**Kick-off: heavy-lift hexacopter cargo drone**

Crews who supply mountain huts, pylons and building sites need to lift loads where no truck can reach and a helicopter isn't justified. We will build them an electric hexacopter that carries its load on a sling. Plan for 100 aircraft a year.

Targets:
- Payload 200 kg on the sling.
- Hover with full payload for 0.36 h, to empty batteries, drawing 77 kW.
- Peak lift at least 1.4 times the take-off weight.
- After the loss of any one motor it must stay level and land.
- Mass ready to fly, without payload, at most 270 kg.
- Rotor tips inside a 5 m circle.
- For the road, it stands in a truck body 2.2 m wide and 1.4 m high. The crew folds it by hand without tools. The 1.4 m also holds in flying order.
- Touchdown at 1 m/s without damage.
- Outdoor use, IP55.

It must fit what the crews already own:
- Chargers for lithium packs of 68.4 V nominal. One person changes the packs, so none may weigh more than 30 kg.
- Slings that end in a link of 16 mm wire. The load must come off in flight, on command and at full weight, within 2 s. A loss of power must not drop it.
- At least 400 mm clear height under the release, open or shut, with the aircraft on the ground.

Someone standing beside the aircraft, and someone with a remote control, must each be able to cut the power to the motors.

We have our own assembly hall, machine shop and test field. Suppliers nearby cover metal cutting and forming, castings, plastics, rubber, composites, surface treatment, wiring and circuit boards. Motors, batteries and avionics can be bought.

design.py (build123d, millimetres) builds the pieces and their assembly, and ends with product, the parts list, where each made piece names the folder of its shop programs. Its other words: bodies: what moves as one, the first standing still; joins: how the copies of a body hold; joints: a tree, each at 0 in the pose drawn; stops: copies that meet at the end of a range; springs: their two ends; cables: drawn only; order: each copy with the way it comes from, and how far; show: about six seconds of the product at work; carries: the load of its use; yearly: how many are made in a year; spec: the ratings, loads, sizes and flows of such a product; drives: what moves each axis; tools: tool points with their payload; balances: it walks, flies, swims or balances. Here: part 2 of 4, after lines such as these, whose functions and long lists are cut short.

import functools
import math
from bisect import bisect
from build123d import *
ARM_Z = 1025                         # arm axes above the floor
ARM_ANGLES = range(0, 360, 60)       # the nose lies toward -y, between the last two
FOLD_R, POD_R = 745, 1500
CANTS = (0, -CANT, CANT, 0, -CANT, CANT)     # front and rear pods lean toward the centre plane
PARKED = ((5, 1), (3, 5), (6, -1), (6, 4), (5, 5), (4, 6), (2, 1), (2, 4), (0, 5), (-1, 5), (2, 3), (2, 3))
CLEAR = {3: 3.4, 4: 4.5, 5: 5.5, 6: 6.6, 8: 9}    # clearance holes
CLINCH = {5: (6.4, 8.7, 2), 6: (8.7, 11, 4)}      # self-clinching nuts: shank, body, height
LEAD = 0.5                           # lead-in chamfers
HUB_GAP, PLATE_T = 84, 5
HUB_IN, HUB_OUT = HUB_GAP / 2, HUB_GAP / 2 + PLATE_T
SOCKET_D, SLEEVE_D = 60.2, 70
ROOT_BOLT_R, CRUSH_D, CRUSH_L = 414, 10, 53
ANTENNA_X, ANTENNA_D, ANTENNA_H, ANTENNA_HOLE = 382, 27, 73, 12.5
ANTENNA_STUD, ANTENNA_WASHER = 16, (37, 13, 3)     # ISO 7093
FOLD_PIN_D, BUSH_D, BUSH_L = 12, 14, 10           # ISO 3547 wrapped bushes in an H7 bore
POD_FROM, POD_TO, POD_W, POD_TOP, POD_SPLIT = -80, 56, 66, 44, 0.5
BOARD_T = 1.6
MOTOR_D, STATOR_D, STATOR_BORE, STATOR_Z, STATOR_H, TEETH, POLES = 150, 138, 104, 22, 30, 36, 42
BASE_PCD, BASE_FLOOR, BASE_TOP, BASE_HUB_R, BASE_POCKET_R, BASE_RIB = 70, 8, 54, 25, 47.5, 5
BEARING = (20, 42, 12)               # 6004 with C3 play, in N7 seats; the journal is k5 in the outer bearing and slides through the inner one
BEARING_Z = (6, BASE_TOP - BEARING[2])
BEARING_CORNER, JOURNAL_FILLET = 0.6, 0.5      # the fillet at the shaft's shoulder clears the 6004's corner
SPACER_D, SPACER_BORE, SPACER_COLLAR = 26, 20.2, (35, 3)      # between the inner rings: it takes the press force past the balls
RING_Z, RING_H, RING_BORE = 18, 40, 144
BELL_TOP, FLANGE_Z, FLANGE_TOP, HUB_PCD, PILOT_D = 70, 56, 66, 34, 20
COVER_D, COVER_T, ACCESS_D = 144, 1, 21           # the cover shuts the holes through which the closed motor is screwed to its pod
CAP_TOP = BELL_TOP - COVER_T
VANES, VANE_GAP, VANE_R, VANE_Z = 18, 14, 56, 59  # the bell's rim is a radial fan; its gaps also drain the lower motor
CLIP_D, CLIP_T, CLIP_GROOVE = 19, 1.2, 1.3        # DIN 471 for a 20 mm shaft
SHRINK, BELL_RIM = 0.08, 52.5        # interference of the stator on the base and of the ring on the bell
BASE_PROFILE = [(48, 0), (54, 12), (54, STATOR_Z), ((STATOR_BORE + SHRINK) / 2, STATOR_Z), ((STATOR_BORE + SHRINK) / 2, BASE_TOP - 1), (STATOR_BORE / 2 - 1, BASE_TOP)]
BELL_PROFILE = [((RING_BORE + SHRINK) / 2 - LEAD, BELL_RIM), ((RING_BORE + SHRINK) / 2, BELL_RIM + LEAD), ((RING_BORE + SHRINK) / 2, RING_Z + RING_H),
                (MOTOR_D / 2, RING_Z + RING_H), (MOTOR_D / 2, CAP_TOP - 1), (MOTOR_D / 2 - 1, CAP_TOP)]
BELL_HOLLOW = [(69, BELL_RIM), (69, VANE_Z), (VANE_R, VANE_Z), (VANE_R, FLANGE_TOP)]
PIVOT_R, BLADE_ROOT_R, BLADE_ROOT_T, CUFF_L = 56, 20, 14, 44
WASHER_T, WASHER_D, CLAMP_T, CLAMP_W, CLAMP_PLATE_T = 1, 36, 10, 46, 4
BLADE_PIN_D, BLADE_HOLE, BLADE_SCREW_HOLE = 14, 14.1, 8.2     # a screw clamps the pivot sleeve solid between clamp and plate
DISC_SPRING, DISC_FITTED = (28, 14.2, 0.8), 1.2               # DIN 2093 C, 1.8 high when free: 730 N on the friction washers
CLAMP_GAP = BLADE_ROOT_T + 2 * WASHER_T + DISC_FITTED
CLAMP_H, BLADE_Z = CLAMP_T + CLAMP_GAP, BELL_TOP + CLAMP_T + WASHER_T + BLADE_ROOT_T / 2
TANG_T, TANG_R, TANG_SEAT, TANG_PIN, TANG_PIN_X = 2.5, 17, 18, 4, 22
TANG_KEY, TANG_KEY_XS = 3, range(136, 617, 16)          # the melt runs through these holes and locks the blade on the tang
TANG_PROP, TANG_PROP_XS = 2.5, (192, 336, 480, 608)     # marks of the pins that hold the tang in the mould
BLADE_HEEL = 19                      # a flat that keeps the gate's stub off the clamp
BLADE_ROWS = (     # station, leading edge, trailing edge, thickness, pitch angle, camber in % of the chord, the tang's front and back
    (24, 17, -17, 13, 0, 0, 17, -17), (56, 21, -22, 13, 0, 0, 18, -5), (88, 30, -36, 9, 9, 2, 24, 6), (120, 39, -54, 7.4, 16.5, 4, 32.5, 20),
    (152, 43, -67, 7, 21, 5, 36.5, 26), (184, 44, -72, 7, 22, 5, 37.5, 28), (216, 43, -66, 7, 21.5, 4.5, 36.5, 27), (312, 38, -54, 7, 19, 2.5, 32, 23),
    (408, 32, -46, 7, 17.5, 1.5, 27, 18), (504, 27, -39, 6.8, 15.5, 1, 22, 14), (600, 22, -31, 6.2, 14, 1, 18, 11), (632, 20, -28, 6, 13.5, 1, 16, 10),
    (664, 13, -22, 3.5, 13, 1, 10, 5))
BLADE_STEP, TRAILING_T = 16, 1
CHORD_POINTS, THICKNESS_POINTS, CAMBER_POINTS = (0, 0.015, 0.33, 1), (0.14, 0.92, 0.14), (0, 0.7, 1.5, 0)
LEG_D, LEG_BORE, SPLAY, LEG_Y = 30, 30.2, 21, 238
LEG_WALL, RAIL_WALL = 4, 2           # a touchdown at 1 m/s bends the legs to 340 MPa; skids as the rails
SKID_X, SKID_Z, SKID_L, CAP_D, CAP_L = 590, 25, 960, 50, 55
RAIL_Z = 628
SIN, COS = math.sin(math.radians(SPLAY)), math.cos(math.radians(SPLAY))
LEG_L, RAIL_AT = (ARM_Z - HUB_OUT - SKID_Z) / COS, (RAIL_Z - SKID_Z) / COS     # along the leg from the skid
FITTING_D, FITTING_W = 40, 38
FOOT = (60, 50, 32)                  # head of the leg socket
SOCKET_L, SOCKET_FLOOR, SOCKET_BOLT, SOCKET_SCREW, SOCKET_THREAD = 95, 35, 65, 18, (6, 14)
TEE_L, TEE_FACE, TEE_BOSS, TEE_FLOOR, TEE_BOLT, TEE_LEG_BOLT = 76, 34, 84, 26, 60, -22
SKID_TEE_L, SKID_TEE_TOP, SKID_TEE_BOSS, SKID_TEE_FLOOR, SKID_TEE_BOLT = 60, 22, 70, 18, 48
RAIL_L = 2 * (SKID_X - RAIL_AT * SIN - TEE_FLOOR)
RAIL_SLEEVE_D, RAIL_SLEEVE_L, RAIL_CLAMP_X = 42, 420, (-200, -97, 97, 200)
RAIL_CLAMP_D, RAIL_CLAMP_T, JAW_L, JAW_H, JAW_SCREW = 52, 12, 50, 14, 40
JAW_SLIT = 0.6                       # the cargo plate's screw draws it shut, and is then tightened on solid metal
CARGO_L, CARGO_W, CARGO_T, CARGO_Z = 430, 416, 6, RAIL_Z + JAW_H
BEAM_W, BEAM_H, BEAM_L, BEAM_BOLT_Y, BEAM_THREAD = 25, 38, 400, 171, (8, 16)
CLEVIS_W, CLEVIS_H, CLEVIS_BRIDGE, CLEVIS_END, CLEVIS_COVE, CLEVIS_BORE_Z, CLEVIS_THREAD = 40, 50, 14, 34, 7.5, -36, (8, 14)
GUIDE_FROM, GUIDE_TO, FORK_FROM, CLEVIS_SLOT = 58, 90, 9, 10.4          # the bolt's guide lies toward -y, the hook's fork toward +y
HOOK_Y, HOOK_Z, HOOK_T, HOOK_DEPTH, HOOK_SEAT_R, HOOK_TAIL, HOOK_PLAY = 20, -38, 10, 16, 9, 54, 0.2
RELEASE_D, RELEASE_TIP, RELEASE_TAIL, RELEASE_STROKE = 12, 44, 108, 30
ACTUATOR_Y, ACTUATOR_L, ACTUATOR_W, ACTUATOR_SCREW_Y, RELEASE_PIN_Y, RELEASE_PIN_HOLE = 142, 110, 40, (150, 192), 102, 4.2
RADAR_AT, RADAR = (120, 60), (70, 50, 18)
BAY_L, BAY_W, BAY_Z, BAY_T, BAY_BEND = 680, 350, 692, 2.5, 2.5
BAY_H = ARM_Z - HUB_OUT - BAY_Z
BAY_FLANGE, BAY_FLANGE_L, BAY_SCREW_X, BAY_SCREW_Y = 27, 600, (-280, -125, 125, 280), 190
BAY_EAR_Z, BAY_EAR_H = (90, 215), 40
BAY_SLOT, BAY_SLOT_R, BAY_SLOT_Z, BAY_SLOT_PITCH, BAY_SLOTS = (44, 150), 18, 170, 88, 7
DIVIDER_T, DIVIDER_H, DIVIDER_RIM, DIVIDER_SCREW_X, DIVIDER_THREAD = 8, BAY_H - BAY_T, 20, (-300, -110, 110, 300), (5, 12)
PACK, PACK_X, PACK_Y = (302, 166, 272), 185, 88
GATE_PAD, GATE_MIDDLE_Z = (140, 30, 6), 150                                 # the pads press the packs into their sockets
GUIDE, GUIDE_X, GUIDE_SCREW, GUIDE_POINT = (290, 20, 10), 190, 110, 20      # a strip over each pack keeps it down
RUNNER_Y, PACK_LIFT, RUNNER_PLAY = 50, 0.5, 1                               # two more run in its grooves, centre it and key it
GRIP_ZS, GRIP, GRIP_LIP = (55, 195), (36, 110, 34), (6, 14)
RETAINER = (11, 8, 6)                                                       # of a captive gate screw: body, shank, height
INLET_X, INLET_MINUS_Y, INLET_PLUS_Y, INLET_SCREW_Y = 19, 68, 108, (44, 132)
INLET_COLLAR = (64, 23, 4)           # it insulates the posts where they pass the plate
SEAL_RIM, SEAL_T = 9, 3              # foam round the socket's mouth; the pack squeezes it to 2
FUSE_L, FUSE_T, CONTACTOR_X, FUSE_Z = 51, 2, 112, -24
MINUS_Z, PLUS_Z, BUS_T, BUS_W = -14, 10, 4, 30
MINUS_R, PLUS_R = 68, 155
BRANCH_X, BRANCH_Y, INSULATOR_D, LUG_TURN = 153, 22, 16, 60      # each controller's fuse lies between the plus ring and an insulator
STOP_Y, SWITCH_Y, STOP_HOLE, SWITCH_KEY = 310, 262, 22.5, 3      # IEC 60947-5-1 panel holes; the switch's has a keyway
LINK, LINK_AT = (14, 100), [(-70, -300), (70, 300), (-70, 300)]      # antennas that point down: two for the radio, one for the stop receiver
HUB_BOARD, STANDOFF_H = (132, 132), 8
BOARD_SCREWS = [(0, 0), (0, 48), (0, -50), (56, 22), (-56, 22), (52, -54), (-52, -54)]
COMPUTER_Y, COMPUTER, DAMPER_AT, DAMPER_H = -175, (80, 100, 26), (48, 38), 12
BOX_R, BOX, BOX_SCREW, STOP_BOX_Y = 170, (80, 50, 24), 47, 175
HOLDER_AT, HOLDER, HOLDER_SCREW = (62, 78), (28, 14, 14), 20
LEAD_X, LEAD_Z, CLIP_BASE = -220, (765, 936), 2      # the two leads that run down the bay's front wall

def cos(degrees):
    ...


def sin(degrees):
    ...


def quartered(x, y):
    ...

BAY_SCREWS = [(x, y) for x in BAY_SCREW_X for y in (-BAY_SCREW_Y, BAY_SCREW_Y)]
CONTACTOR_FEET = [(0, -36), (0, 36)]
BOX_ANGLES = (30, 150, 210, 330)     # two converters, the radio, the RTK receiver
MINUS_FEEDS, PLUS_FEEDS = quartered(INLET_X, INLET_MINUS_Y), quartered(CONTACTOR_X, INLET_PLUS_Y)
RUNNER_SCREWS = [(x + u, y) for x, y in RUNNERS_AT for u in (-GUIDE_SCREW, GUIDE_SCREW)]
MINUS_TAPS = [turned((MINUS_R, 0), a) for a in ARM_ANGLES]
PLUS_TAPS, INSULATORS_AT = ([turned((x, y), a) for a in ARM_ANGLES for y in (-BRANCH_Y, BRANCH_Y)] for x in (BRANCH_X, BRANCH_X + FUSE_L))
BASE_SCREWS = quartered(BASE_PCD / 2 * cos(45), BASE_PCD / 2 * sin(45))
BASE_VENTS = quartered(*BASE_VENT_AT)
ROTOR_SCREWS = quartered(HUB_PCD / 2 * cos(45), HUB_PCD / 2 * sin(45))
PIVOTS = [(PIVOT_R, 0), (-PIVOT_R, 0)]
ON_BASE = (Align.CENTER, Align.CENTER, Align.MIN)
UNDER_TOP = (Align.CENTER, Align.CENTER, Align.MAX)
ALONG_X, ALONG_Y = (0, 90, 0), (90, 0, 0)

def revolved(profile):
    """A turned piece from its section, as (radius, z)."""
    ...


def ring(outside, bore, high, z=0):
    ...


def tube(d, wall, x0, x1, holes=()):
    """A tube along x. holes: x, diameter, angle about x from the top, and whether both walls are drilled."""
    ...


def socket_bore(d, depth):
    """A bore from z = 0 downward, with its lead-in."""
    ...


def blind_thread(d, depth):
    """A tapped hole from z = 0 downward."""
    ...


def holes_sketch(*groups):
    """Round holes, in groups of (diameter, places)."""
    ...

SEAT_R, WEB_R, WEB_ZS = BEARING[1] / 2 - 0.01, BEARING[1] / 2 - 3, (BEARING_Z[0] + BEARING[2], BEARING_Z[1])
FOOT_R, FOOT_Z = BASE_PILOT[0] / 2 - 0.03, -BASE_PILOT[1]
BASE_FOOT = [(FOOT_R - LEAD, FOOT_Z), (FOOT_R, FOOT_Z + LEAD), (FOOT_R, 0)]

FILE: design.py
def make_motor_base():
    seats = [(SEAT_R + LEAD, BASE_TOP), (SEAT_R, BASE_TOP - LEAD), (SEAT_R, WEB_ZS[1]), (WEB_R, WEB_ZS[1]),
             (WEB_R, WEB_ZS[0]), (SEAT_R, WEB_ZS[0]), (SEAT_R, FOOT_Z + LEAD), (SEAT_R + LEAD, FOOT_Z)]
    with BuildPart() as base:
        add(revolved(BASE_FOOT + BASE_PROFILE + seats))
        with BuildSketch(Plane.XY.offset(BASE_FLOOR)) as pockets:
            Circle(BASE_POCKET_R)
            Circle(BASE_HUB_R, mode=Mode.SUBTRACT)
            with PolarLocations(0, 2, angular_range=180):
                Rectangle(MOTOR_D, BASE_RIB, mode=Mode.SUBTRACT)
            fillet(pockets.vertices(), 7.5)
        extrude(amount=BASE_TOP, mode=Mode.SUBTRACT)
        extrude(holes_sketch((CLEAR[8], BASE_SCREWS + BASE_VENTS)), amount=BASE_FLOOR, mode=Mode.SUBTRACT)
    return base.part


@functools.cache
def make_motor_stator():
    with BuildPart() as core:
        with BuildSketch():
            Circle(STATOR_BORE / 2 + 4)
            with PolarLocations(0, TEETH):
                Polygon((54, -2.5), (66.5, -2.5), (67, -4.8), (STATOR_D / 2 - 0.2, -4.8), (STATOR_D / 2 - 0.2, 4.8), (67, 4.8), (66.5, 2.5), (54, 2.5), align=None)
            Circle(STATOR_BORE / 2, mode=Mode.SUBTRACT)
        extrude(amount=STATOR_H)
    return core.part


def make_stator_winding():
    with BuildPart() as coil:
        with BuildSketch(Plane.YZ.offset(56.2)) as turns:
            with Locations((0, STATOR_H / 2)):
                Rectangle(10.2, STATOR_H + 10)
                chamfer(turns.vertices(), 3)
                Rectangle(5, STATOR_H, mode=Mode.SUBTRACT)
        extrude(amount=10)
    with BuildPart() as winding:
        with PolarLocations(0, TEETH):
            add(coil.part)
    return winding.part


def make_rotor_magnets():
    bore = STATOR_D / 2 + 0.6
    with BuildPart() as magnets:
        with BuildSketch():
            Circle(RING_BORE / 2 - 0.02)
            Circle(bore, mode=Mode.SUBTRACT)
            with PolarLocations(bore, POLES):
                Rectangle(3, 1.2, mode=Mode.SUBTRACT)
        extrude(amount=STATOR_H)
    return magnets.part


def make_rotor_ring():
    return revolved([(RING_BORE / 2, 0), (MOTOR_D / 2 - LEAD, 0), (MOTOR_D / 2, LEAD), (MOTOR_D / 2, RING_H), (RING_BORE / 2, RING_H)])


def make_bell_cap():
    with BuildPart() as cap:
        add(revolved([*BELL_PROFILE, (PILOT_D / 2, CAP_TOP), (PILOT_D / 2, FLANGE_TOP), *BELL_HOLLOW[::-1]]))
        with BuildSketch(Plane.XY.offset(BELL_RIM)), PolarLocations(VANE_R + 10, VANES):
            Rectangle(30, VANE_GAP)
        extrude(amount=FLANGE_TOP - BELL_RIM, mode=Mode.SUBTRACT)
        extrude(holes_sketch((CLEAR[6], ROTOR_SCREWS), (ACCESS_D, BASE_SCREWS)), amount=BELL_TOP, mode=Mode.SUBTRACT)
    return cap.part


def make_bell_cover():
    with BuildPart() as cover:
        Cylinder(COVER_D / 2, COVER_T, align=ON_BASE)
        extrude(holes_sketch((PILOT_D + 0.4, [(0, 0)]), (CLEAR[6], ROTOR_SCREWS)), amount=COVER_T, mode=Mode.SUBTRACT)
    return cover.part


SPACER_L = WEB_ZS[1] - WEB_ZS[0]
SPACER_PROFILE = [(SPACER_COLLAR[0] / 2, (SPACER_L + SPACER_COLLAR[1]) / 2), (SPACER_D / 2, (SPACER_L + SPACER_COLLAR[1]) / 2), (SPACER_D / 2, SPACER_L)]


def make_bearing_spacer():
    """The collar centres it in the base until the shaft is in."""
    return revolved([(SPACER_BORE / 2, 0), *[(r, SPACER_L - z) for r, z in SPACER_PROFILE[::-1]], *SPACER_PROFILE, (SPACER_BORE / 2, SPACER_L)])


JOURNAL_R, PILOT_R, SHAFT_FOOT, SHAFT_TOP, SHAFT_BORE = BEARING[0] / 2 + 0.005, PILOT_D / 2 - 0.015, 1, BELL_TOP + 3, 12
SLIDE_R, BELL_SEAT_R, BORE_TOP = BEARING[0] / 2 - 0.012, PILOT_D / 2 + 0.015, BEARING_Z[1] - 2      # the bore is blind: no rain runs down it, and the shoulder is solid
GROOVE_Z = BEARING_Z[0] - CLIP_GROOVE - 0.1
SHAFT_LOWER = [(SLIDE_R - 1, SHAFT_FOOT), (SLIDE_R, SHAFT_FOOT + 1), (SLIDE_R, BEARING_Z[1] - 1), (JOURNAL_R, BEARING_Z[1]),
               (JOURNAL_R, BASE_TOP), (12.5, BASE_TOP), (12.5, FLANGE_Z), (23, FLANGE_Z), (23, FLANGE_TOP)]
SHAFT_UPPER = [(BELL_SEAT_R, FLANGE_TOP), (BELL_SEAT_R, CAP_TOP), (PILOT_R, BELL_TOP), (PILOT_R, SHAFT_TOP - LEAD), (PILOT_R - LEAD, SHAFT_TOP)]


def make_motor_shaft():
    with BuildPart() as shaft:
        add(revolved([(SHAFT_BORE / 2, SHAFT_FOOT), *SHAFT_LOWER, *SHAFT_UPPER, (0, SHAFT_TOP), (0, BORE_TOP), (SHAFT_BORE / 2, BORE_TOP)]))
        fillet(shaft.edges().filter_by(GeomType.CIRCLE).filter_by_position(Axis.Z, BASE_TOP - LEAD, BASE_TOP + LEAD).sort_by(SortBy.RADIUS)[0], JOURNAL_FILLET)
        add(ring(30, CLIP_D, CLIP_GROOVE, GROOVE_Z), mode=Mode.SUBTRACT)
        extrude(holes_sketch((6, ROTOR_SCREWS)), amount=BELL_TOP, mode=Mode.SUBTRACT)
    return shaft.part


def make_bearing_inner_ring():
    with BuildPart() as inner:
        add(ring(27, BEARING[0], BEARING[2]))
        fillet(inner.edges().filter_by(GeomType.CIRCLE).group_by(SortBy.RADIUS)[0], BEARING_CORNER)
    return inner.part


def make_bearing_outer_ring():
    return ring(BEARING[1], 27.4, BEARING[2])


def make_circlip():
    with BuildPart() as clip:
        with BuildSketch():
            with Locations((0.5, 0)):
                Circle(CLIP_D / 2 + 2.1)
            with Locations((-11.5, 0)):
                Rectangle(4, 10)
            Circle(CLIP_D / 2, mode=Mode.SUBTRACT)
            with Locations((-11.5, 0)):
                Rectangle(8, 2, mode=Mode.SUBTRACT)
        extrude(amount=CLIP_T)
    return clip.part


# ================================================================ propeller
def clamp_outline():
    with BuildSketch() as outline:
        SlotCenterToCenter(2 * PIVOT_R, CLAMP_W - 4)
        RectangleRounded(2 * (PIVOT_R - BLADE_ROOT_R), CLAMP_W - 4, 3)
    return outline.sketch


def make_blade_clamp():
    with BuildPart() as clamp:
        extrude(clamp_outline(), amount=CLAMP_H)
        with Locations(*[(x * (PIVOT_R - BLADE_ROOT_R - 0.1 + 25), 0, CLAMP_T) for x in (-1, 1)]):
            Box(50, CLAMP_W, CLAMP_H, align=ON_BASE, mode=Mode.SUBTRACT)
        extrude(holes_sketch((PILOT_D, [(0, 0)]), (CLEAR[6], ROTOR_SCREWS), (8, PIVOTS)), amount=CLAMP_H, mode=Mode.SUBTRACT)
    return clamp.part


def make_clamp_plate():
    with BuildPart() as plate:
        with BuildSketch() as outline:
            add(clamp_outline())
            with Locations(*quartered(30, CLAMP_W / 2 + 8)):
                Circle(14, mode=Mode.SUBTRACT)
        extrude(amount=CLAMP_PLATE_T)
        extrude(holes_sketch((10, [(0, 0)]), (CLEAR[6], ROTOR_SCREWS), (BLADE_SCREW_HOLE, PIVOTS)), amount=CLAMP_PLATE_T, mode=Mode.SUBTRACT)
    return plate.part


def make_blade_washer():
    return ring(WASHER_D, BLADE_PIN_D + 0.4, WASHER_T)


def make_blade_sleeve():
    return ring(BLADE_PIN_D, BLADE_SCREW_HOLE, CLAMP_GAP)


def make_disc_spring():
    outside, bore, thick = DISC_SPRING
    return revolved([(outside / 2, 0), (outside / 2, thick), (bore / 2, DISC_FITTED), (bore / 2, DISC_FITTED - thick)])


def blade_row(x):
    """The section at a station."""
    k = min(bisect([row[0] for row in BLADE_ROWS], x), len(BLADE_ROWS) - 1)
    a, b = BLADE_ROWS[k - 1], BLADE_ROWS[k]
    return [u + (v - u) * (x - a[0]) / (b[0] - a[0]) for u, v in zip(a, b)]


def blade_rows():
    return [blade_row(x) for x in range(BLADE_ROWS[0][0], BLADE_ROWS[-1][0] + 1, BLADE_STEP)]


def on_tang(x):
    """The tang's middle at a station."""
    return x, sum(blade_row(x)[6:]) / 2


def camber_points(row):
    """The control points of a section's camber line, which crosses the tang's plane in the tang's middle."""
    x, lead, trail, _, angle, camber = row[:6]
    chord = lead - trail
    points = [Vector(x, lead - chord * u, chord * (rise * camber / 100 - u * sin(angle) / cos(angle))) for u, rise in zip(CHORD_POINTS, CAMBER_POINTS)]
    crossing = Edge.make_bezier(*points).closest_points(Edge.make_line((*on_tang(x), -chord), (*on_tang(x), chord)))[0]
    return [point - Vector(0, 0, crossing.Z) for point in points]


@functools.cache
def aerofoil():
    sections = []
    for row in blade_rows():
        camber, halves = camber_points(row), (*[share * row[3] for share in THICKNESS_POINTS], TRAILING_T / 2)
        upper, lower = ([point + Vector(0, 0, side * half) for point, half in zip(camber, halves)] for side in (1, -1))
        sections.append(Wire([Edge.make_bezier(*upper), Edge.make_line(upper[-1], lower[-1]), Edge.make_bezier(*lower[::-1]), Edge.make_line(lower[0], upper[0])]))
    return Solid.make_loft(sections)


def cuff_outline():
    """The blade's root, round behind its pivot."""
    with BuildSketch() as cuff:
        Circle(BLADE_ROOT_R)
        Rectangle(CUFF_L, 2 * BLADE_ROOT_R, align=(Align.MIN, Align.CENTER))
        fillet(cuff.vertices().group_by(Axis.X)[-1], 6)
        split(bisect_by=Plane.YZ.offset(-BLADE_HEEL))
    return cuff.sketch


@functools.cache
def blade_body():
    with BuildPart() as body:
        extrude(cuff_outline(), amount=BLADE_ROOT_T / 2, both=True, taper=2)
        add(aerofoil())
    return body.part


@functools.cache
def make_blade_tang():
    """Turned over, it serves the clockwise blade."""
    rows, shoulder = BLADE_ROWS[1:-1], CUFF_L - 3
    with BuildPart() as tang:
        with BuildSketch() as outline:
            back, front = ([(row[0], row[k]) for row in rows] for k in (7, 6))
            Polygon((0, -TANG_R), (shoulder, -TANG_R), (shoulder, back[0][1]), *back, *front[::-1], (0, TANG_R), align=None)
            fillet(outline.vertices().group_by(Axis.X)[-1], 2)
            fillet(outline.vertices().filter_by_position(Axis.X, 1, CUFF_L), 5)
            fillet(outline.vertices().filter_by(lambda v: CUFF_L < v.X < TANG_KEY_XS[0]), 40)
            Circle(TANG_R)
        extrude(amount=TANG_T / 2, both=True)
        keys = [on_tang(x) for x in TANG_KEY_XS]
        extrude(holes_sketch((BLADE_HOLE, [(0, 0)]), (TANG_PIN, [(TANG_PIN_X, 0)]), (TANG_KEY, keys)), amount=TANG_T, both=True, mode=Mode.SUBTRACT)
    return tang.part


@functools.cache
def make_anticlockwise_blade():
    with BuildPart() as blade:
        add(blade_body())
        add(make_blade_tang(), mode=Mode.SUBTRACT)
        with Locations(*map(on_tang, TANG_PROP_XS)):
            Cylinder(TANG_PROP / 2, BLADE_ROOT_T, mode=Mode.SUBTRACT)
        Cylinder(TANG_SEAT / 2, 2 * BLADE_ROOT_T, mode=Mode.SUBTRACT)
        with Locations((TANG_PIN_X, 0, TANG_T / 2)):
            Cylinder(TANG_PIN / 2, BLADE_ROOT_T, align=UNDER_TOP, mode=Mode.SUBTRACT)
    return blade.part


def make_clockwise_blade():
    with BuildPart() as blade:
        add(make_anticlockwise_blade())
        mirror(about=Plane.XZ, mode=Mode.REPLACE)
    return blade.part


# ================================================================ landing frame (z up the leg, x outward)
def fitting_section(plane):
    """A round sleeve with two flats for its cross bolt."""
    with BuildSketch(plane) as section:
        Circle(FITTING_D / 2)
        Rectangle(FITTING_D, FITTING_W, mode=Mode.INTERSECT)
    return section.sketch


SOCKET_TOP = Rot(0, SPLAY, 0)        # the face that lies under the hub


def make_leg_socket():
    with BuildPart() as socket:
        with Locations((0, 0, -FOOT[2])):
            Box(FOOT[0], FOOT[1], 2 * FOOT[2], align=ON_BASE)
        split(bisect_by=Plane(SOCKET_TOP), keep=Keep.BOTTOM)
        extrude(fitting_section(Plane.XY.offset(-FOOT[2])), amount=FOOT[2] - SOCKET_L)
        with Locations(Location((0, 0, -SOCKET_L), (180, 0, 0))):
            add(socket_bore(LEG_BORE, SOCKET_L - SOCKET_FLOOR), mode=Mode.SUBTRACT)
        with Locations(*[SOCKET_TOP * Pos(x, y, 0) for x, y in quartered(SOCKET_SCREW, SOCKET_SCREW)]):
            add(blind_thread(*SOCKET_THREAD), mode=Mode.SUBTRACT)
        with Locations((0, 0, -SOCKET_BOLT)):
            Cylinder(CLEAR[5] / 2, FITTING_D, rotation=ALONG_Y, mode=Mode.SUBTRACT)
    return socket.part


RAIL_WAY = Rot(0, SPLAY - 90, 0)     # its z runs inboard along the rail


def tee_side():
    """Side outline of the rail tee without its boss: the gusset runs down from the boss's face."""
    upper = ((TEE_L / 2 * SIN - TEE_FACE) / COS, TEE_L / 2)
    lower = tuple((RAIL_WAY * Pos(-FITTING_D / 2 - 1, 0, TEE_FACE)).position)[::2]
    return [(FITTING_D / 2, -TEE_L / 2), (FITTING_D / 2, TEE_L / 2), upper, lower, (-FITTING_D / 2, -TEE_L / 2)]


def make_rail_tee():
    with BuildPart() as tee:
        with BuildSketch(Plane.XY.offset(-TEE_L / 2)):
            add(fitting_section(Plane.XY))
            Rectangle(TEE_BOSS, FITTING_W, align=(Align.MAX, Align.CENTER))
        extrude(amount=TEE_L)
        with BuildSketch(Plane.XZ):
            Polygon(*tee_side(), align=None)
        extrude(amount=FITTING_D, both=True, mode=Mode.INTERSECT)
        extrude(fitting_section(Plane(RAIL_WAY).offset(TEE_FACE)), amount=TEE_BOSS - TEE_FACE)
        with Locations(Pos(0, 0, TEE_L / 2), Rot(180, 0, 0) * Pos(0, 0, TEE_L / 2)):
            add(socket_bore(LEG_BORE, TEE_L), mode=Mode.SUBTRACT)
        with Locations(RAIL_WAY * Pos(0, 0, TEE_BOSS)):
            add(socket_bore(LEG_BORE, TEE_BOSS - TEE_FLOOR), mode=Mode.SUBTRACT)
        with Locations(Pos(0, 0, TEE_LEG_BOLT), RAIL_WAY * Pos(0, 0, TEE_BOLT)):
            Cylinder(CLEAR[5] / 2, FITTING_D, rotation=ALONG_Y, mode=Mode.SUBTRACT)
    return tee.part


def make_skid_tee():
    """The skid runs along x here."""
    with BuildPart() as tee:
        with BuildSketch(Plane.YZ):
            Circle(FITTING_D / 2)
            Rectangle(FITTING_D, SKID_TEE_TOP, align=(Align.CENTER, Align.MIN))
            Rectangle(FITTING_W, 100, mode=Mode.INTERSECT)
        extrude(amount=SKID_TEE_L / 2, both=True)
        extrude(fitting_section(Plane.XY.offset(SKID_TEE_TOP)), amount=SKID_TEE_BOSS - SKID_TEE_TOP)
        with Locations(*[Rot(0, a, 0) * Pos(0, 0, SKID_TEE_L / 2) for a in (-90, 90)]):
            add(socket_bore(LEG_BORE, SKID_TEE_L), mode=Mode.SUBTRACT)
        with Locations((0, 0, SKID_TEE_BOSS)):
            add(socket_bore(LEG_BORE, SKID_TEE_BOSS - SKID_TEE_FLOOR), mode=Mode.SUBTRACT)
        with Locations((0, 0, 0), (0, 0, SKID_TEE_BOLT)):
            Cylinder(CLEAR[5] / 2, FITTING_D, rotation=ALONG_Y, mode=Mode.SUBTRACT)
    return tee.part


LEG_TUBE = (LEG_D, LEG_WALL, SKID_TEE_FLOOR, LEG_L - SOCKET_FLOOR,
            [(SKID_TEE_BOLT, CLEAR[5], 0, True), (RAIL_AT + TEE_LEG_BOLT, CLEAR[5], 90, True), (LEG_L - SOCKET_BOLT, CLEAR[5], 90, True)])
SKID_TUBE = (LEG_D, RAIL_WALL, -SKID_L / 2, SKID_L / 2, [(x, CLEAR[5], 90, True) for x in (-LEG_Y, LEG_Y)])
RAIL_TUBE = (LEG_D, RAIL_WALL, -RAIL_L / 2, RAIL_L / 2, [(x * (RAIL_L / 2 + TEE_FLOOR - TEE_BOLT), CLEAR[5], 90, True) for x in (-1, 1)])
RAIL_SLEEVE = (RAIL_SLEEVE_D, (RAIL_SLEEVE_D - LEG_D + 0.1) / 2, -RAIL_SLEEVE_L / 2, RAIL_SLEEVE_L / 2)


def make_leg():
    return tube(*LEG_TUBE)


def make_skid():
    return tube(*SKID_TUBE)


def make_cross_rail():
    return tube(*RAIL_TUBE)


def make_rail_sleeve():
    return tube(*RAIL_SLEEVE)


def make_skid_cap():
    with BuildPart() as cap:
        Cylinder(CAP_D / 2, CAP_L, align=ON_BASE)
        fillet(cap.edges().filter_by(GeomType.CIRCLE), 8)
        Cylinder(LEG_D / 2 - 0.3, CAP_L - 5, align=ON_BASE, mode=Mode.SUBTRACT)
    return cap.part


def make_rail_clamp():
    """The jaws point along x; y is up."""
    with BuildPart() as clamp:
        with BuildSketch() as outline:
            Circle(RAIL_CLAMP_D / 2)
            Rectangle(JAW_L, 2 * JAW_H, align=(Align.MIN, Align.CENTER))
            fillet(outline.vertices().filter_by(lambda v: v.X < JAW_L - 1), 5.5)
            Circle(RAIL_SLEEVE_D / 2 - 0.5, mode=Mode.SUBTRACT)
            Rectangle(JAW_L, JAW_SLIT, align=(Align.MIN, Align.CENTER), mode=Mode.SUBTRACT)
        extrude(amount=RAIL_CLAMP_T / 2, both=True)
        with Locations((JAW_SCREW, 0, 0)):
            Cylinder(CLEAR[6] / 2, JAW_H, rotation=ALONG_Y, align=UNDER_TOP, mode=Mode.SUBTRACT)
            Cylinder(3, JAW_H, rotation=ALONG_Y, align=ON_BASE, mode=Mode.SUBTRACT)
    return clamp.part


# ================================================================ cargo plate and release
CARGO_SCREWS = [(x, y * (LEG_Y - JAW_SCREW)) for y in (-1, 1) for x in RAIL_CLAMP_X]
BEAM_BOLTS, CLEVIS_BOLTS, ACTUATOR_SCREWS = [(0, -BEAM_BOLT_Y), (0, BEAM_BOLT_Y)], [(0, -(GUIDE_FROM + GUIDE_TO) / 2), (0, HOOK_Y)], [(0, -y) for y in ACTUATOR_SCREW_Y]
RADAR_SCREWS = [(RADAR_AT[0] + x, RADAR_AT[1]) for x in (-25, 25)]
CARGO_PORT = (-60, -155)


def make_cargo_plate():
    with BuildPart() as plate:
        with BuildSketch():
            RectangleRounded(CARGO_L, CARGO_W, 8)
        extrude(amount=CARGO_T)
        beam = (CLEAR[8], BEAM_BOLTS + CLEVIS_BOLTS), (CLEAR[5], ACTUATOR_SCREWS)
        extrude(holes_sketch((CLEAR[6], CARGO_SCREWS), (CLEAR[4], RADAR_SCREWS), (24, [CARGO_PORT]), *beam), amount=CARGO_T, mode=Mode.SUBTRACT)
    return plate.part

def make_cargo_beam():
    with BuildPart() as beam:
        Box(BEAM_W, BEAM_L, BEAM_H)
        extrude(holes_sketch((CLEAR[8], CLEVIS_BOLTS), (CLEAR[5], ACTUATOR_SCREWS)), amount=BEAM_H, both=True, mode=Mode.SUBTRACT)
        with Locations(*[(x, y, BEAM_H / 2) for x, y in BEAM_BOLTS]):
            add(blind_thread(*BEAM_THREAD), mode=Mode.SUBTRACT)
    return beam.part


def make_cargo_clevis():
    with BuildPart() as clevis:
        with BuildSketch(Plane.YZ) as side:
            Polygon((-GUIDE_TO, 0), (-GUIDE_TO, -CLEVIS_H), (-GUIDE_FROM, -CLEVIS_H), (-GUIDE_FROM, -CLEVIS_BRIDGE), (FORK_FROM, -CLEVIS_BRIDGE),
                    (FORK_FROM, -CLEVIS_H), (CLEVIS_END, -CLEVIS_H), (CLEVIS_END, 0), align=None)
            fillet(side.vertices().filter_by(lambda v: v.Y == -CLEVIS_BRIDGE or (v.Y == -CLEVIS_H and v.X > 0)), CLEVIS_COVE)
        extrude(amount=CLEVIS_W / 2, both=True)
        with Locations((0, HOOK_Y, -CLEVIS_BRIDGE)):
            Box(CLEVIS_SLOT, 2 * CLEVIS_END, CLEVIS_H, align=UNDER_TOP, mode=Mode.SUBTRACT)
        with Locations((0, HOOK_Y, HOOK_Z)):
            Cylinder(FOLD_PIN_D / 2, CLEVIS_W, rotation=ALONG_X, mode=Mode.SUBTRACT)
        with Locations((0, -GUIDE_FROM, CLEVIS_BORE_Z)):
            Cylinder(BUSH_D / 2, GUIDE_TO - GUIDE_FROM, rotation=ALONG_Y, align=ON_BASE, mode=Mode.SUBTRACT)
        with Locations(*CLEVIS_BOLTS):
            add(blind_thread(*CLEVIS_THREAD), mode=Mode.SUBTRACT)
    return clevis.part


def make_cargo_hook():
    """About its pivot; x along the beam, y up. The tail lies on the bolt, and the heel stops the open hook on the clevis's bridge."""
    bridge, seat, tail = -CLEVIS_BRIDGE - HOOK_Z, -HOOK_Y, -HOOK_Y - HOOK_TAIL
    sole, back, boss = CLEVIS_BORE_Z + RELEASE_R - HOOK_Z, bridge - HOOK_PLAY, BUSH_D / 2 + 5
    with BuildPart() as hook:
        with BuildSketch() as outline:
            Polygon((bridge, 0), (boss, 0), (boss - 4, boss), (seat + HOOK_SEAT_R, boss), (seat + HOOK_SEAT_R, 0), (seat - 4, 0), (tail + 14, back), (tail + 7, back),
                    (tail, back - 8), (tail, sole), (tail + 16, sole), (seat - 8, -HOOK_DEPTH), (boss - 4, -HOOK_DEPTH), (bridge, -8), align=None)
            fillet(outline.vertices().filter_by(lambda v: v.Y == 0 and v.X < 0), HOOK_SEAT_R - 1)
            fillet(outline.vertices().filter_by(lambda v: v.Y in (boss, -HOOK_DEPTH)), 3)
            Circle(BUSH_D / 2, mode=Mode.SUBTRACT)
        extrude(amount=HOOK_T)
    return hook.part


RELEASE_R = RELEASE_D / 2 - 0.01
RELEASE_PROFILE = [(RELEASE_R - 1.5, RELEASE_TIP), (RELEASE_R, RELEASE_TIP + 1.5), (RELEASE_R, RELEASE_TAIL - LEAD), (RELEASE_R - LEAD, RELEASE_TAIL)]


def make_release_bolt():
    with BuildPart() as bolt:
        add(revolved([(0, RELEASE_TIP), *RELEASE_PROFILE, (0, RELEASE_TAIL)]))
        with Locations((0, 0, RELEASE_PIN_Y)):
            Cylinder(RELEASE_PIN_HOLE / 2, RELEASE_D + 1, rotation=ALONG_X, mode=Mode.SUBTRACT)
    return bolt.part


def make_spring_pin():
    return ring(4, 2.4, 20)


def make_release_actuator():
    """z along the bolt from the clevis's middle; y is up."""
    with BuildPart() as case:
        with BuildSketch(Plane.XY.offset(ACTUATOR_Y)):
            with Locations((0, -CLEVIS_BORE_Z)):
                RectangleRounded(ACTUATOR_W, 52, 5, align=(Align.CENTER, Align.MAX))
        extrude(amount=ACTUATOR_L)
        add(revolved([(0, ACTUATOR_Y), (6.05, ACTUATOR_Y), (6.05, ACTUATOR_Y + 20), (9.1, ACTUATOR_Y + 20),
                      (9.1, ACTUATOR_Y + 28 + RELEASE_STROKE), (0, ACTUATOR_Y + 28 + RELEASE_STROKE)]), mode=Mode.SUBTRACT)
        with Locations(*[Location((0, -CLEVIS_BORE_Z, y), (-90, 0, 0)) for y in ACTUATOR_SCREW_Y]):
            add(blind_thread(5, 14), mode=Mode.SUBTRACT)
    return case.part


def make_release_actuator_rod():
    with BuildPart() as rod:
        add(revolved([(6, RELEASE_PIN_Y - 8), (10, RELEASE_PIN_Y - 8), (10, RELEASE_TAIL + 3), (6, RELEASE_TAIL + 3), (6, ACTUATOR_Y + 20),
                      (9, ACTUATOR_Y + 20), (9, ACTUATOR_Y + 28), (0, ACTUATOR_Y + 28), (0, RELEASE_TAIL), (6, RELEASE_TAIL)]))
        with Locations((0, 0, RELEASE_PIN_Y)):
            Cylinder(2, 22, rotation=ALONG_X, mode=Mode.SUBTRACT)
    return rod.part


# ================================================================ battery bay
def bent_corner(plane, at, turn):
    """The section of a bend about the point at, in the quadrant that begins at the angle turn."""
    with BuildSketch(plane) as corner:
        with Locations(Location(at, turn)):
            Circle(BAY_BEND + BAY_T)
            Circle(BAY_BEND, mode=Mode.SUBTRACT)
            Rectangle(20, 20, align=(Align.MIN, Align.MIN), mode=Mode.INTERSECT)
    return corner.sketch


BAY_OUT = BAY_BEND + BAY_T
BAY_SLOT_XS = [(k - (BAY_SLOTS - 1) / 2) * BAY_SLOT_PITCH for k in range(BAY_SLOTS)]
GATE_SCREWS = [(y, z) for z in BAY_EAR_Z for y in (-BAY_SCREW_Y, BAY_SCREW_Y)]


def make_battery_bay():
    y, low = BAY_W / 2, (Align.CENTER, Align.MIN, Align.MIN)
    with BuildPart() as bay:
        Box(BAY_L - 2 * BAY_OUT, y - BAY_OUT, BAY_T, align=low)
        extrude(bent_corner(Plane.YZ, (y - BAY_OUT, BAY_OUT), -90), amount=BAY_L / 2 - BAY_OUT, both=True)
        with Locations((0, y - BAY_T, BAY_OUT)):
            Box(BAY_L - 2 * BAY_OUT, BAY_T, BAY_H - 2 * BAY_OUT, align=low)
        extrude(bent_corner(Plane.YZ, (y + BAY_BEND, BAY_H - BAY_OUT), 90), amount=BAY_FLANGE_L / 2, both=True)
        with Locations((0, y + BAY_BEND, BAY_H - BAY_T)):
            Box(BAY_FLANGE_L, BAY_FLANGE - BAY_BEND, BAY_T, align=low)
        for z in BAY_EAR_Z:
            for way in (-1, 1):
                extrude(bent_corner(Plane.XY.offset(z), (way * (BAY_L / 2 - BAY_OUT), y + BAY_BEND), -135 + 45 * way), amount=BAY_EAR_H / 2, both=True)
                with Locations((way * (BAY_L - BAY_T) / 2, y + BAY_BEND, z - BAY_EAR_H / 2)):
                    Box(BAY_T, BAY_FLANGE - BAY_BEND, BAY_EAR_H, align=low)
        with BuildSketch(Plane.XZ):
            with Locations(*[(x, BAY_SLOT_Z) for x in BAY_SLOT_XS]):
                RectangleRounded(*BAY_SLOT, BAY_SLOT_R)
        extrude(amount=-BAY_W, mode=Mode.SUBTRACT)
        mirror(about=Plane.XZ)
        with Locations(*[(x, y, BAY_H) for x, y in BAY_SCREWS]):
            Cylinder(CLINCH[6][0] / 2, 10, mode=Mode.SUBTRACT)
        with Locations(*[(0, y, z) for y, z in GATE_SCREWS]):
            Cylinder(CLINCH[5][0] / 2, BAY_L, rotation=ALONG_X, mode=Mode.SUBTRACT)
        with Locations(*[(x, 0, 0) for x in DIVIDER_SCREW_X]):
            Cylinder(CLEAR[5] / 2, 10, mode=Mode.SUBTRACT)
        with Locations(*RUNNER_SCREWS):
            Cylinder(CLEAR[4] / 2, 10, mode=Mode.SUBTRACT)
    return bay.part


def make_bay_divider():
    with BuildPart() as divider:
        with BuildSketch():
            RectangleRounded(BAY_L, DIVIDER_H, 3, align=(Align.CENTER, Align.MIN))
            pitch = (BAY_L - DIVIDER_RIM) / 3
            with Locations(*[(k * pitch, DIVIDER_H / 2) for k in (-1, 0, 1)]):
                RectangleRounded(pitch - DIVIDER_RIM, DIVIDER_H - 2 * DIVIDER_RIM, 20, mode=Mode.SUBTRACT)
        extrude(amount=DIVIDER_T / 2, both=True)
        with Locations(*[Location((x, y, 0), (a, 0, 0)) for x in DIVIDER_SCREW_X for y, a in ((0, 90), (DIVIDER_H, -90))]):
            add(blind_thread(*DIVIDER_THREAD), mode=Mode.SUBTRACT)
        with Locations(*[Location((x * BAY_L / 2, GATE_MIDDLE_Z - BAY_T, 0), (0, 90 * x, 0)) for x in (-1, 1)]):
            add(blind_thread(*DIVIDER_THREAD), mode=Mode.SUBTRACT)
    return divider.part


def make_bay_gate():
    """x across the bay, y up."""
    with BuildPart() as gate:
        with BuildSketch() as outline:
            Rectangle(BAY_W, BAY_H - 20, align=(Align.CENTER, Align.MIN))
            with Locations(*[(0, z) for z in BAY_EAR_Z]):
                Rectangle(BAY_W + 2 * BAY_FLANGE, BAY_EAR_H)
            fillet(outline.vertices(), 5)
            with Locations(*[(x * BAY_SLOT_PITCH, 195) for x in (-1.5, -0.5, 0.5, 1.5)]):
                RectangleRounded(BAY_SLOT[0], 90, BAY_SLOT_R, mode=Mode.SUBTRACT)
        extrude(amount=BAY_T)
        extrude(holes_sketch((RETAINER[1], [*GATE_SCREWS, (0, GATE_MIDDLE_Z)])), amount=BAY_T, mode=Mode.SUBTRACT)
    return gate.part


def make_gate_pad():
    with BuildPart() as pad:
        Box(*GATE_PAD, align=ON_BASE)
    return pad.part


def make_pack_guide():
    x, y, tip = GUIDE[0] / 2, GUIDE[1] / 2, 3
    with BuildPart() as guide:
        with BuildSketch():
            Polygon((-x, -tip), (GUIDE_POINT - x, -y), (x - GUIDE_POINT, -y), (x, -tip), (x, tip), (x - GUIDE_POINT, y), (GUIDE_POINT - x, y), (-x, tip), align=None)
        extrude(amount=GUIDE[2])
        extrude(holes_sketch((4, [(-GUIDE_SCREW, 0), (GUIDE_SCREW, 0)])), amount=GUIDE[2], mode=Mode.SUBTRACT)
    return guide.part


INLET, PLUG, PLUG_DROP, POLE_D = (30, 104, 85), (19, 44, 54), 52, 18      # PLUG_DROP: under the top of the lower hub plate
MOUTH, MOUTH_LEAD = (PLUG[1] + 2, PLUG[2] + 2), 2
# Plus lies above minus on the pack's centre line, so one pack suits the left and the right sockets. The data contacts lie between them
POLE_ZS = {"plus": 12 - PLUG_DROP, "minus": -14 - PLUG_DROP}
POST_YS = {"plus": INLET_PLUS_Y - PACK_Y, "minus": INLET_MINUS_Y - PACK_Y}


def make_battery_pack():
    """The plug points to -x."""
    floor, nose = BAY_H - BAY_T - PACK_LIFT + PLATE_T, -(PACK[0] + PLUG[0]) / 2
    with BuildPart() as pack:
        Box(*PACK, align=ON_BASE)
        chamfer(pack.faces().sort_by(Axis.X)[0].edges().sort_by(Axis.Z)[-1], 5)
        fillet(pack.edges().filter_by(Axis.X), 6)
        with Locations((0, -RUNNER_Y, 0), (0, RUNNER_Y, 0)):
            Box(PACK[0], GUIDE[1] + RUNNER_PLAY, GUIDE[2] - PACK_LIFT, align=ON_BASE, mode=Mode.SUBTRACT)
        with Locations((nose, 0, floor - PLUG_DROP)):
            Box(*PLUG)
        with Locations(*[(nose, 0, floor + z) for z in POLE_ZS.values()]):
            Cylinder(POLE_D / 2, PLUG[0], rotation=ALONG_X, mode=Mode.SUBTRACT)
        with BuildSketch(Plane.XZ), Locations(*[(PACK[0] / 2, z) for z in GRIP_ZS]):      # two grips, each with a lip to pull on
            Rectangle(GRIP[0], GRIP[2], align=(Align.MAX, Align.CENTER))
            with Locations((-GRIP_LIP[0], GRIP[2] / 2)):
                Rectangle(GRIP[0] - GRIP_LIP[0], GRIP_LIP[1], align=(Align.MAX, Align.MIN))
        extrude(amount=GRIP[1] / 2, both=True, mode=Mode.SUBTRACT)
    return pack.part


# ================================================================ electrics (z from the top of the lower hub plate)
def mirrored(piece):
    with BuildPart() as other:
        add(piece)
        mirror(about=Plane.XZ, mode=Mode.REPLACE)
    return other.part


def socket_contact(pole, top):
    """A terminal post with its top at that height from the arm axes, a strap, and the pin that enters the pack."""
    y, z = POST_YS[pole], POLE_ZS[pole]
    with BuildPart() as contact:
        with Locations((0, y, top + HUB_IN)):
            Cylinder(9, top + HUB_IN + 23, align=UNDER_TOP)
            add(blind_thread(8, 16), mode=Mode.SUBTRACT)
        with Locations((-8, y + math.copysign(1, y), -18)):
            Box(8, 16, -z - 10, align=UNDER_TOP)
        with Locations((-8, y / 2, z)):
            Box(8, abs(y), 16)
        with Locations((0, 0, z)):
            Cylinder(POLE_D / 2, 24, rotation=ALONG_X)
    return contact.part


def make_plus_contact():
    return socket_contact("plus", FUSE_Z)


def make_minus_contact():
    return socket_contact("minus", MINUS_Z)


def make_battery_socket():
    """The mouth faces +x."""
    face = INLET[0] / 2 - 2
    with BuildPart() as socket:
        with Locations((-1, 0, -PLATE_T)):
            Box(INLET[0] - 2, *INLET[1:], align=UNDER_TOP)
        with BuildSketch(Plane.XY.offset(-PLATE_T)):
            SlotOverall(*INLET_COLLAR[:2], rotation=90)
        extrude(amount=PLATE_T + INLET_COLLAR[2])
        with Locations(((INLET[0] - PLUG[0]) / 2, 0, -PLUG_DROP)):
            Box(PLUG[0], *MOUTH, mode=Mode.SUBTRACT)
        chamfer(socket.faces().filter_by_position(Axis.X, face - 0.1, face + 0.1)[0].inner_wires()[0].edges(), MOUTH_LEAD)
        add([make_plus_contact(), make_minus_contact()], mode=Mode.SUBTRACT)
        with Locations(*[(0, y, 0) for y in POST_YS.values()]):
            Cylinder(9, 2 * PLATE_T, mode=Mode.SUBTRACT)
        with Locations(*[(0, y - PACK_Y, -PLATE_T) for y in INLET_SCREW_Y]):
            add(blind_thread(5, 12), mode=Mode.SUBTRACT)
    return socket.part


def make_left_plus_contact():
    return mirrored(make_plus_contact())


def make_left_minus_contact():
    return mirrored(make_minus_contact())


def make_left_battery_socket():
    return mirrored(make_battery_socket())


def make_socket_seal():
    with BuildPart() as seal:
        with BuildSketch():
            RectangleRounded(MOUTH[1] + 2 * SEAL_RIM, MOUTH[0] + 2 * SEAL_RIM, SEAL_RIM)
            RectangleRounded(MOUTH[1] + 2 * MOUTH_LEAD, MOUTH[0] + 2 * MOUTH_LEAD, 1, mode=Mode.SUBTRACT)
        extrude(amount=SEAL_T)
    return seal.part


def bolt_down_fuse(hole, body_z):
    with BuildPart() as fuse:
        with BuildSketch():
            SlotCenterToCenter(FUSE_L, 17)
            with Locations((-FUSE_L / 2, 0), (FUSE_L / 2, 0)):
                Circle(hole / 2, mode=Mode.SUBTRACT)
        extrude(amount=FUSE_T)
        with Locations((0, 0, body_z)):
            Box(28, 19, 10, align=ON_BASE)
    return fuse.part


def make_pack_fuse():
    return bolt_down_fuse(8.7, -4)


def make_branch_fuse():
    return bolt_down_fuse(6.5, 0)


INSULATOR_H = HUB_IN + PLUS_Z + BUS_T


def make_fuse_insulator():
    r, stud = INSULATOR_D / 2, PLATE_T - 0.5
    return revolved([(0, -stud), (3, -stud), (3, 0), (r, 0), (r, INSULATOR_H), (3, INSULATOR_H), (3, INSULATOR_H - 12), (0, INSULATOR_H - 12)])


INPUT_X = INLET_X + FUSE_L - CONTACTOR_X


def make_contactor():
    with BuildPart() as contactor:
        with BuildSketch():
            SlotCenterToCenter(2 * CONTACTOR_FEET[1][1], 16, rotation=90)
            with Locations(*CONTACTOR_FEET):
                Circle(CLEAR[5] / 2, mode=Mode.SUBTRACT)
        extrude(amount=6)
        Cylinder(27, PLUS_Z + HUB_IN - 8, align=ON_BASE)
        with Locations((INPUT_X / 2, 0, 0)):
            Box(-INPUT_X, 18, 10, align=ON_BASE)
        for x, top in ((INPUT_X, FUSE_Z), (0, PLUS_Z)):
            with Locations((x, 0, top + HUB_IN)):
                Cylinder(9, top + HUB_IN, align=UNDER_TOP)
                add(blind_thread(8, 16), mode=Mode.SUBTRACT)
    return contactor.part


def bus_ring(r, feeds, taps):
    with BuildPart() as bus:
        add(ring(2 * r + BUS_W, 2 * r - BUS_W, BUS_T))
        extrude(holes_sketch((CLEAR[8], feeds), (CLINCH[6][0], taps)), amount=BUS_T, mode=Mode.SUBTRACT)
    return bus.part


def make_plus_bus_ring():
    return bus_ring(PLUS_R, PLUS_FEEDS, PLUS_TAPS)


def make_minus_bus_ring():
    return bus_ring(MINUS_R, MINUS_FEEDS, MINUS_TAPS)


LUG_END, POWER_D = 42, 10


def cable_lug(leads):
    with BuildPart() as lug:
        with BuildSketch():
            with Locations((7, 0)):
                SlotOverall(30, 16)
            Circle(3.25, mode=Mode.SUBTRACT)
        extrude(amount=2.5)
        with BuildSketch(Plane.YZ.offset(18)):
            with Locations((0, 6)):
                RectangleRounded(11 * leads + 1, 12, 5.9)
        extrude(amount=LUG_END - 18)
    return lug.part


def make_cable_lug():
    return cable_lug(1)


def make_twin_cable_lug():
    return cable_lug(2)


def make_emergency_stop_button():
    """A latching mushroom button for a 22 mm hole, hanging from z = 0."""
    return revolved([(0, -34), (16, -34), (20, -30), (20, -22), (10, -22), (10, -10), (15, -10), (15, 0), (11, 0), (11, 36), (0, 36)])


def make_main_switch():
    """A rotary switch for a 22 mm hole, hanging from z = 0."""
    with BuildPart() as switch:
        add(revolved([(0, -10), (15, -10), (15, 0), (11, 0), (11, 30), (0, 30)]))
        with Locations((0, 0, -10)):
            Box(26, 6, 14, align=UNDER_TOP)
        with Locations((0, 11, 0)):
            Box(SWITCH_KEY, 2.6, PLATE_T - 1, align=ON_BASE)
    return switch.part


def make_link_antenna():
    """It hangs from z = 0."""
    (d, length), r = LINK, LINK[0] / 2
    return revolved([(0, -length), (r - 2, -length), (r, 2 - length), (r, -14), (d * 0.75, -8), (d * 0.75, 0), (6, 0), (6, ANTENNA_STUD), (0, ANTENNA_STUD)])


def make_stop_button_nut():
    return ring(30, 22, 6)


def make_cable_gland():
    """It hangs from z = 0."""
    with BuildPart() as gland:
        add(revolved([(2.5, -21), (5, -21), (7.4, -17), (7.4, 0), (6, 0), (6, 9), (2.5, 9)]))
        with BuildSketch():
            RegularPolygon(7.5, 6, major_radius=False)
            Circle(6, mode=Mode.SUBTRACT)
        extrude(amount=-14)
    return gland.part


def make_cable_gland_nut():
    with BuildPart() as nut:
        with BuildSketch():
            RegularPolygon(8.5, 6, major_radius=False)
            Circle(6, mode=Mode.SUBTRACT)
        extrude(amount=4)
    return nut.part


def make_signal_hub_board():
    with BuildPart() as board:
        with BuildSketch():
            RectangleRounded(*HUB_BOARD, 4)
        extrude(amount=BOARD_T)
        extrude(holes_sketch((3.2, BOARD_SCREWS)), amount=BOARD_T, mode=Mode.SUBTRACT)
    return board.part


def make_flight_computer():
    with BuildPart() as computer:
        with BuildSketch():
            RectangleRounded(2 * DAMPER_AT[0] + 14, COMPUTER[1], 5)
        extrude(amount=3)
        Box(*COMPUTER, align=ON_BASE)
        with Locations((0, -8, COMPUTER[2])), GridLocations(8, 0, 9, 1):
            Box(4, COMPUTER[1] - 16, 10, mode=Mode.SUBTRACT)
        extrude(holes_sketch((CLEAR[4], quartered(*DAMPER_AT))), amount=3, mode=Mode.SUBTRACT)
    return computer.part


def make_avionics_box():
    with BuildPart() as box:
        Box(2 * BOX_SCREW + 12, 24, 3, align=ON_BASE)
        with BuildSketch():
            RectangleRounded(BOX[0], BOX[1], 4)
        extrude(amount=BOX[2])
        extrude(holes_sketch((CLEAR[4], [(-BOX_SCREW, 0), (BOX_SCREW, 0)])), amount=3, mode=Mode.SUBTRACT)
    return box.part


def make_radar_altimeter():
    with BuildPart() as radar:
        with BuildSketch():
            RectangleRounded(RADAR[0], RADAR[1], 6)
        extrude(amount=-RADAR[2])
        with Locations(*[(x - RADAR_AT[0], 0, 0) for x, _ in RADAR_SCREWS]):
            add(blind_thread(4, 9), mode=Mode.SUBTRACT)
    return radar.part


def make_antenna():
    with BuildPart() as antenna:
        add(revolved([(0, -ANTENNA_STUD), (6, -ANTENNA_STUD), (6, 0), (17, 0), (17, 12), (ANTENNA_D / 2 + 1, 20), (ANTENNA_D / 2, ANTENNA_H), (0, ANTENNA_H)]))
        fillet(antenna.edges().sort_by(Axis.Z)[-1], 4)
    return antenna.part


def make_antenna_washer():
    return ring(*ANTENNA_WASHER)


def make_fuse_holder():
    with BuildPart() as holder:
        with BuildSketch():
            SlotCenterToCenter(2 * HOLDER_SCREW, 10)
        extrude(amount=3)
        Box(*HOLDER, align=ON_BASE)
        extrude(holes_sketch((CLEAR[4], [(-HOLDER_SCREW, 0), (HOLDER_SCREW, 0)])), amount=3, mode=Mode.SUBTRACT)
    return holder.part


def make_cable_clip():
    """Two 5 mm leads pass along x."""
    with BuildPart() as clip:
        Box(20, 24, CLIP_BASE, align=ON_BASE)
        Box(10, 15, CLIP_BASE + 6.5, align=ON_BASE)
        with Locations((0, 0, CLIP_BASE)):
            Box(10, 11.4, 5, align=ON_BASE, mode=Mode.SUBTRACT)
    return clip.part


def stud_spacer(outside, d, high):
    """A spacer with a stud below and a tapped hole above."""
    return revolved([(0, -6), (d / 2, -6), (d / 2, 0), (outside / 2, 0), (outside / 2, high), (d / 2, high), (d / 2, high - 7), (0, high - 7)])


# ================================================================ standard parts
KEYS = {3: 2.5, 4: 3, 5: 4, 6: 5, 8: 6}
CAP_HEADS = {4: 7, 5: 8.5, 6: 10, 8: 13}
BUTTON_HEADS = {3: (5.7, 1.65), 4: (7.6, 2.2), 5: (9.5, 2.75), 6: (10.5, 3.3), 8: (14, 4.4)}
NUTS = {5: (8, 4.7, 6.2), 6: (10, 5.2, 7), 8: (13, 6.8, 9.2), 10: (16, 8.4, 11.4), 12: (18, 6, 6)}


def keyed(profile, key, depth):
    top = max(z for _, z in profile)
    with BuildPart() as screw:
        add(revolved(profile))
        with BuildSketch(Plane.XY.offset(top)):
            RegularPolygon(key / 2, 6, major_radius=False)
        extrude(amount=-depth, mode=Mode.SUBTRACT)
    return screw.part


def cap_screw(d, length):
    r = CAP_HEADS[d] / 2
    return keyed([(0, -length), (d / 2, -length), (d / 2, 0), (r, 0), (r, 0.9 * d), (0.9 * r, d), (0, d)], KEYS[d], 0.55 * d)


def button_screw(d, length):
    r, high = BUTTON_HEADS[d][0] / 2, BUTTON_HEADS[d][1]
    return keyed([(0, -length), (d / 2, -length), (d / 2, 0), (r, 0), (r, 0.2 * high), (0.8 * r, 0.65 * high), (0.5 * r, high), (0, high)], KEYS[d] - 1, 0.55 * high)


def set_screw(d, length):
    return keyed([(0, -length), (0.4 * d, -length), (d / 2, 0.1 * d - length), (d / 2, 0), (0, 0)], d / 2, 0.6 * d)


def shoulder_screw(d, grip, thread, length, head, high):
    r = d / 2 - 0.015
    return keyed([(0, -grip - length), (thread / 2, -grip - length), (thread / 2, -grip), (r, -grip), (r, 0),
                  (head / 2, 0), (head / 2, high - 1), (head / 2 - 2, high), (0, high)], d / 2, high - 1.5)


def make_gate_screw():
    high = RETAINER[2]
    return revolved([(0, -8), (2.5, -8), (2.5, high), (8, high), (8, high + 8), (7, high + 9), (0, high + 9)])


def make_gate_screw_retainer():
    body, shank, high = RETAINER
    return revolved([(2.7, 0.2 - BAY_T), (shank / 2, 0.2 - BAY_T), (shank / 2, 0), (body / 2, 0), (body / 2, high), (2.7, high)])


def lock_nut(d):
    flats, metal, high = NUTS[d]
    with BuildPart() as nut:
        with BuildSketch():
            RegularPolygon(flats / 2, 6, major_radius=False)
        extrude(amount=metal)
        Cylinder(0.46 * flats, high, align=ON_BASE)
        Cylinder(d / 2, high, align=ON_BASE, mode=Mode.SUBTRACT)
    return nut.part


def clinch_nut(d):
    shank, body, high = CLINCH[d]
    return revolved([(d / 2, -0.9), (shank / 2, -0.9), (shank / 2, 0), (body / 2, 0), (body / 2, high), (d / 2, high)])


def dowel(d, length):
    return revolved([(0, 0), (0.4 * d, 0), (d / 2, 0.1 * d), (d / 2, length - 0.1 * d), (0.4 * d, length), (0, length)])


# ================================================================ where the pieces stand
FLIP = Rot(180, 0, 0)
HUB = Pos(0, 0, ARM_Z)
FLOOR, DECK = HUB * Pos(0, 0, -HUB_IN), HUB * Pos(0, 0, HUB_OUT)      # tops of the lower and the upper plate
ARMS = [HUB * Rot(0, 0, a) for a in ARM_ANGLES]
FOLDS = [arm * Pos(FOLD_R, 0, 0) for arm in ARMS]
PODS = [arm * Pos(POD_R, 0, 0) * Rot(cant, 0, 0) for arm, cant in zip(ARMS, CANTS)]
SIDES = [pod * Rot(flip, 0, 0) for pod in PODS for flip in (0, 180)]      # upper, lower
MOTORS = [side * Pos(0, 0, POD_TOP) for side in SIDES]
ROTORS = [motor * Rot(0, 0, (90 + PARKED[i][0]) * (-1) ** i) for i, motor in enumerate(MOTORS)]
BLADE_PIVOTS = [rotor * Rot(0, 0, half) * Pos(PIVOT_R, 0, BLADE_Z) for rotor in ROTORS for half in (0, 180)]
SWEEPS = [PARKED[j // 2][1] * (-1) ** j for j in range(24)]
BLADES = [pivot * Rot(180 * (j // 2 % 2), 0, 0) * Rot(0, 0, SWEEPS[j]) for j, pivot in enumerate(BLADE_PIVOTS)]
LAMPS = [pod * Pos(POD_TO, 0, 0) * Rot(*ALONG_X) for pod in PODS]
LEGS = [Rot(0, 0, a) * Pos(SKID_X, y, SKID_Z) * Rot(0, -SPLAY, 0) for a, y in ((0, -LEG_Y), (180, LEG_Y), (0, LEG_Y), (180, -LEG_Y))]    # front pair, rear pair
SKIDS = [Rot(0, 0, a) * Pos(SKID_X, 0, SKID_Z) * Rot(0, -SPLAY, 0) * Rot(0, 0, 90) for a in (0, 180)]
RAILS = [Pos(0, y, RAIL_Z) for y in (-LEG_Y, LEG_Y)]
LEG_BOLTS = [leg * place for leg in LEGS for place in (Pos(0, 0, LEG_L - SOCKET_BOLT), Pos(0, 0, RAIL_AT + TEE_LEG_BOLT),
                                                       Pos(0, 0, RAIL_AT) * RAIL_WAY * Pos(0, 0, TEE_BOLT), Pos(0, 0, SKID_TEE_BOLT) * Rot(0, 0, 90), Rot(0, 0, 90))]
BAY = Pos(0, 0, BAY_Z)
GATES = [BAY * Rot(0, 0, a) * Pos(BAY_L / 2, 0, 0) * Rot(0, 0, 90) * Rot(90, 0, 0) for a in (0, 180)]
QUARTERS = [(0, 1), (180, -1), (180, 1), (0, -1)]      # turn and side of each pack
CLEVIS_AT = Pos(0, 0, CARGO_Z - BEAM_H)
RELEASE = CLEVIS_AT * Pos(0, 0, CLEVIS_BORE_Z) * Rot(90, 0, 0)
HOOK = CLEVIS_AT * Pos(0, HOOK_Y, HOOK_Z) * Rot(0, 0, 90) * Rot(90, 0, 0)      # its z is the pivot
BOXES = [DECK * Rot(0, 0, a) * Pos(BOX_R, 0, 0) for a in BOX_ANGLES] + [DECK * Pos(0, STOP_BOX_Y, 0)]
CLIPS = [(-1.5 * BAY_SLOT_PITCH, z, 0) for z in LEAD_Z] + [(LEAD_X, z, 90) for z in (LEAD_Z[0] + 45, LEAD_Z[1] - 45)]
BRANCHES = [arm * Pos(BRANCH_X, y, PLUS_Z + BUS_T) for arm in ARMS for y in (BRANCH_Y, -BRANCH_Y)]      # upper, lower
LUGS = [branch * Pos(FUSE_L, 0, FUSE_T) * Rot(0, 0, LUG_TURN * (-1) ** i) for i, branch in enumerate(BRANCHES)]
TWIN_LUGS = [arm * Pos(MINUS_R, 0, MINUS_Z + BUS_T) for arm in ARMS]


def on(frames, points, z=0):
    """Each of the points in each of the frames."""
    return [frame * Pos(x, y, z) for frame in (frames if isinstance(frames, list) else [frames]) for x, y in points]


def each(frames, *places):
    return [frame * place for frame in frames for place in places]


def inlets(*sides):
    """The sockets of the right (1) or left (-1) packs."""
    return [FLOOR * Rot(0, 0, a) * Pos(INLET_X, side * PACK_Y, 0) for a, side in QUARTERS if side in sides]


def across(x, y, z):
    """A screw's seat at y, its head toward y's side."""
    return Location((x, y, z), (-90 if y > 0 else 90, 0, 0))


# Each piece's places, in named sets; a set's copies are found by one(set, number).
SETS = {
    "lower plate": ("Lower hub plate", [HUB * Pos(0, 0, -HUB_OUT)]),
    "upper plate": ("Upper hub plate", [HUB * Pos(0, 0, HUB_IN)]),
    "root": ("Root block", ARMS),
    "inner tube": ("Inner tube", ARMS),
    "crush": ("Crush sleeve", each(ARMS, Pos(ROOT_BOLT_R, 0, 0) * Rot(0, 0, 90))),
    "root bolt": ("Cap screw M6x80", each(ARMS, across(ROOT_BOLT_R, SLEEVE_D / 2, 0))),
    "root nut": ("Lock nut M6", each(ARMS, across(ROOT_BOLT_R, -SLEEVE_D / 2, 0))),
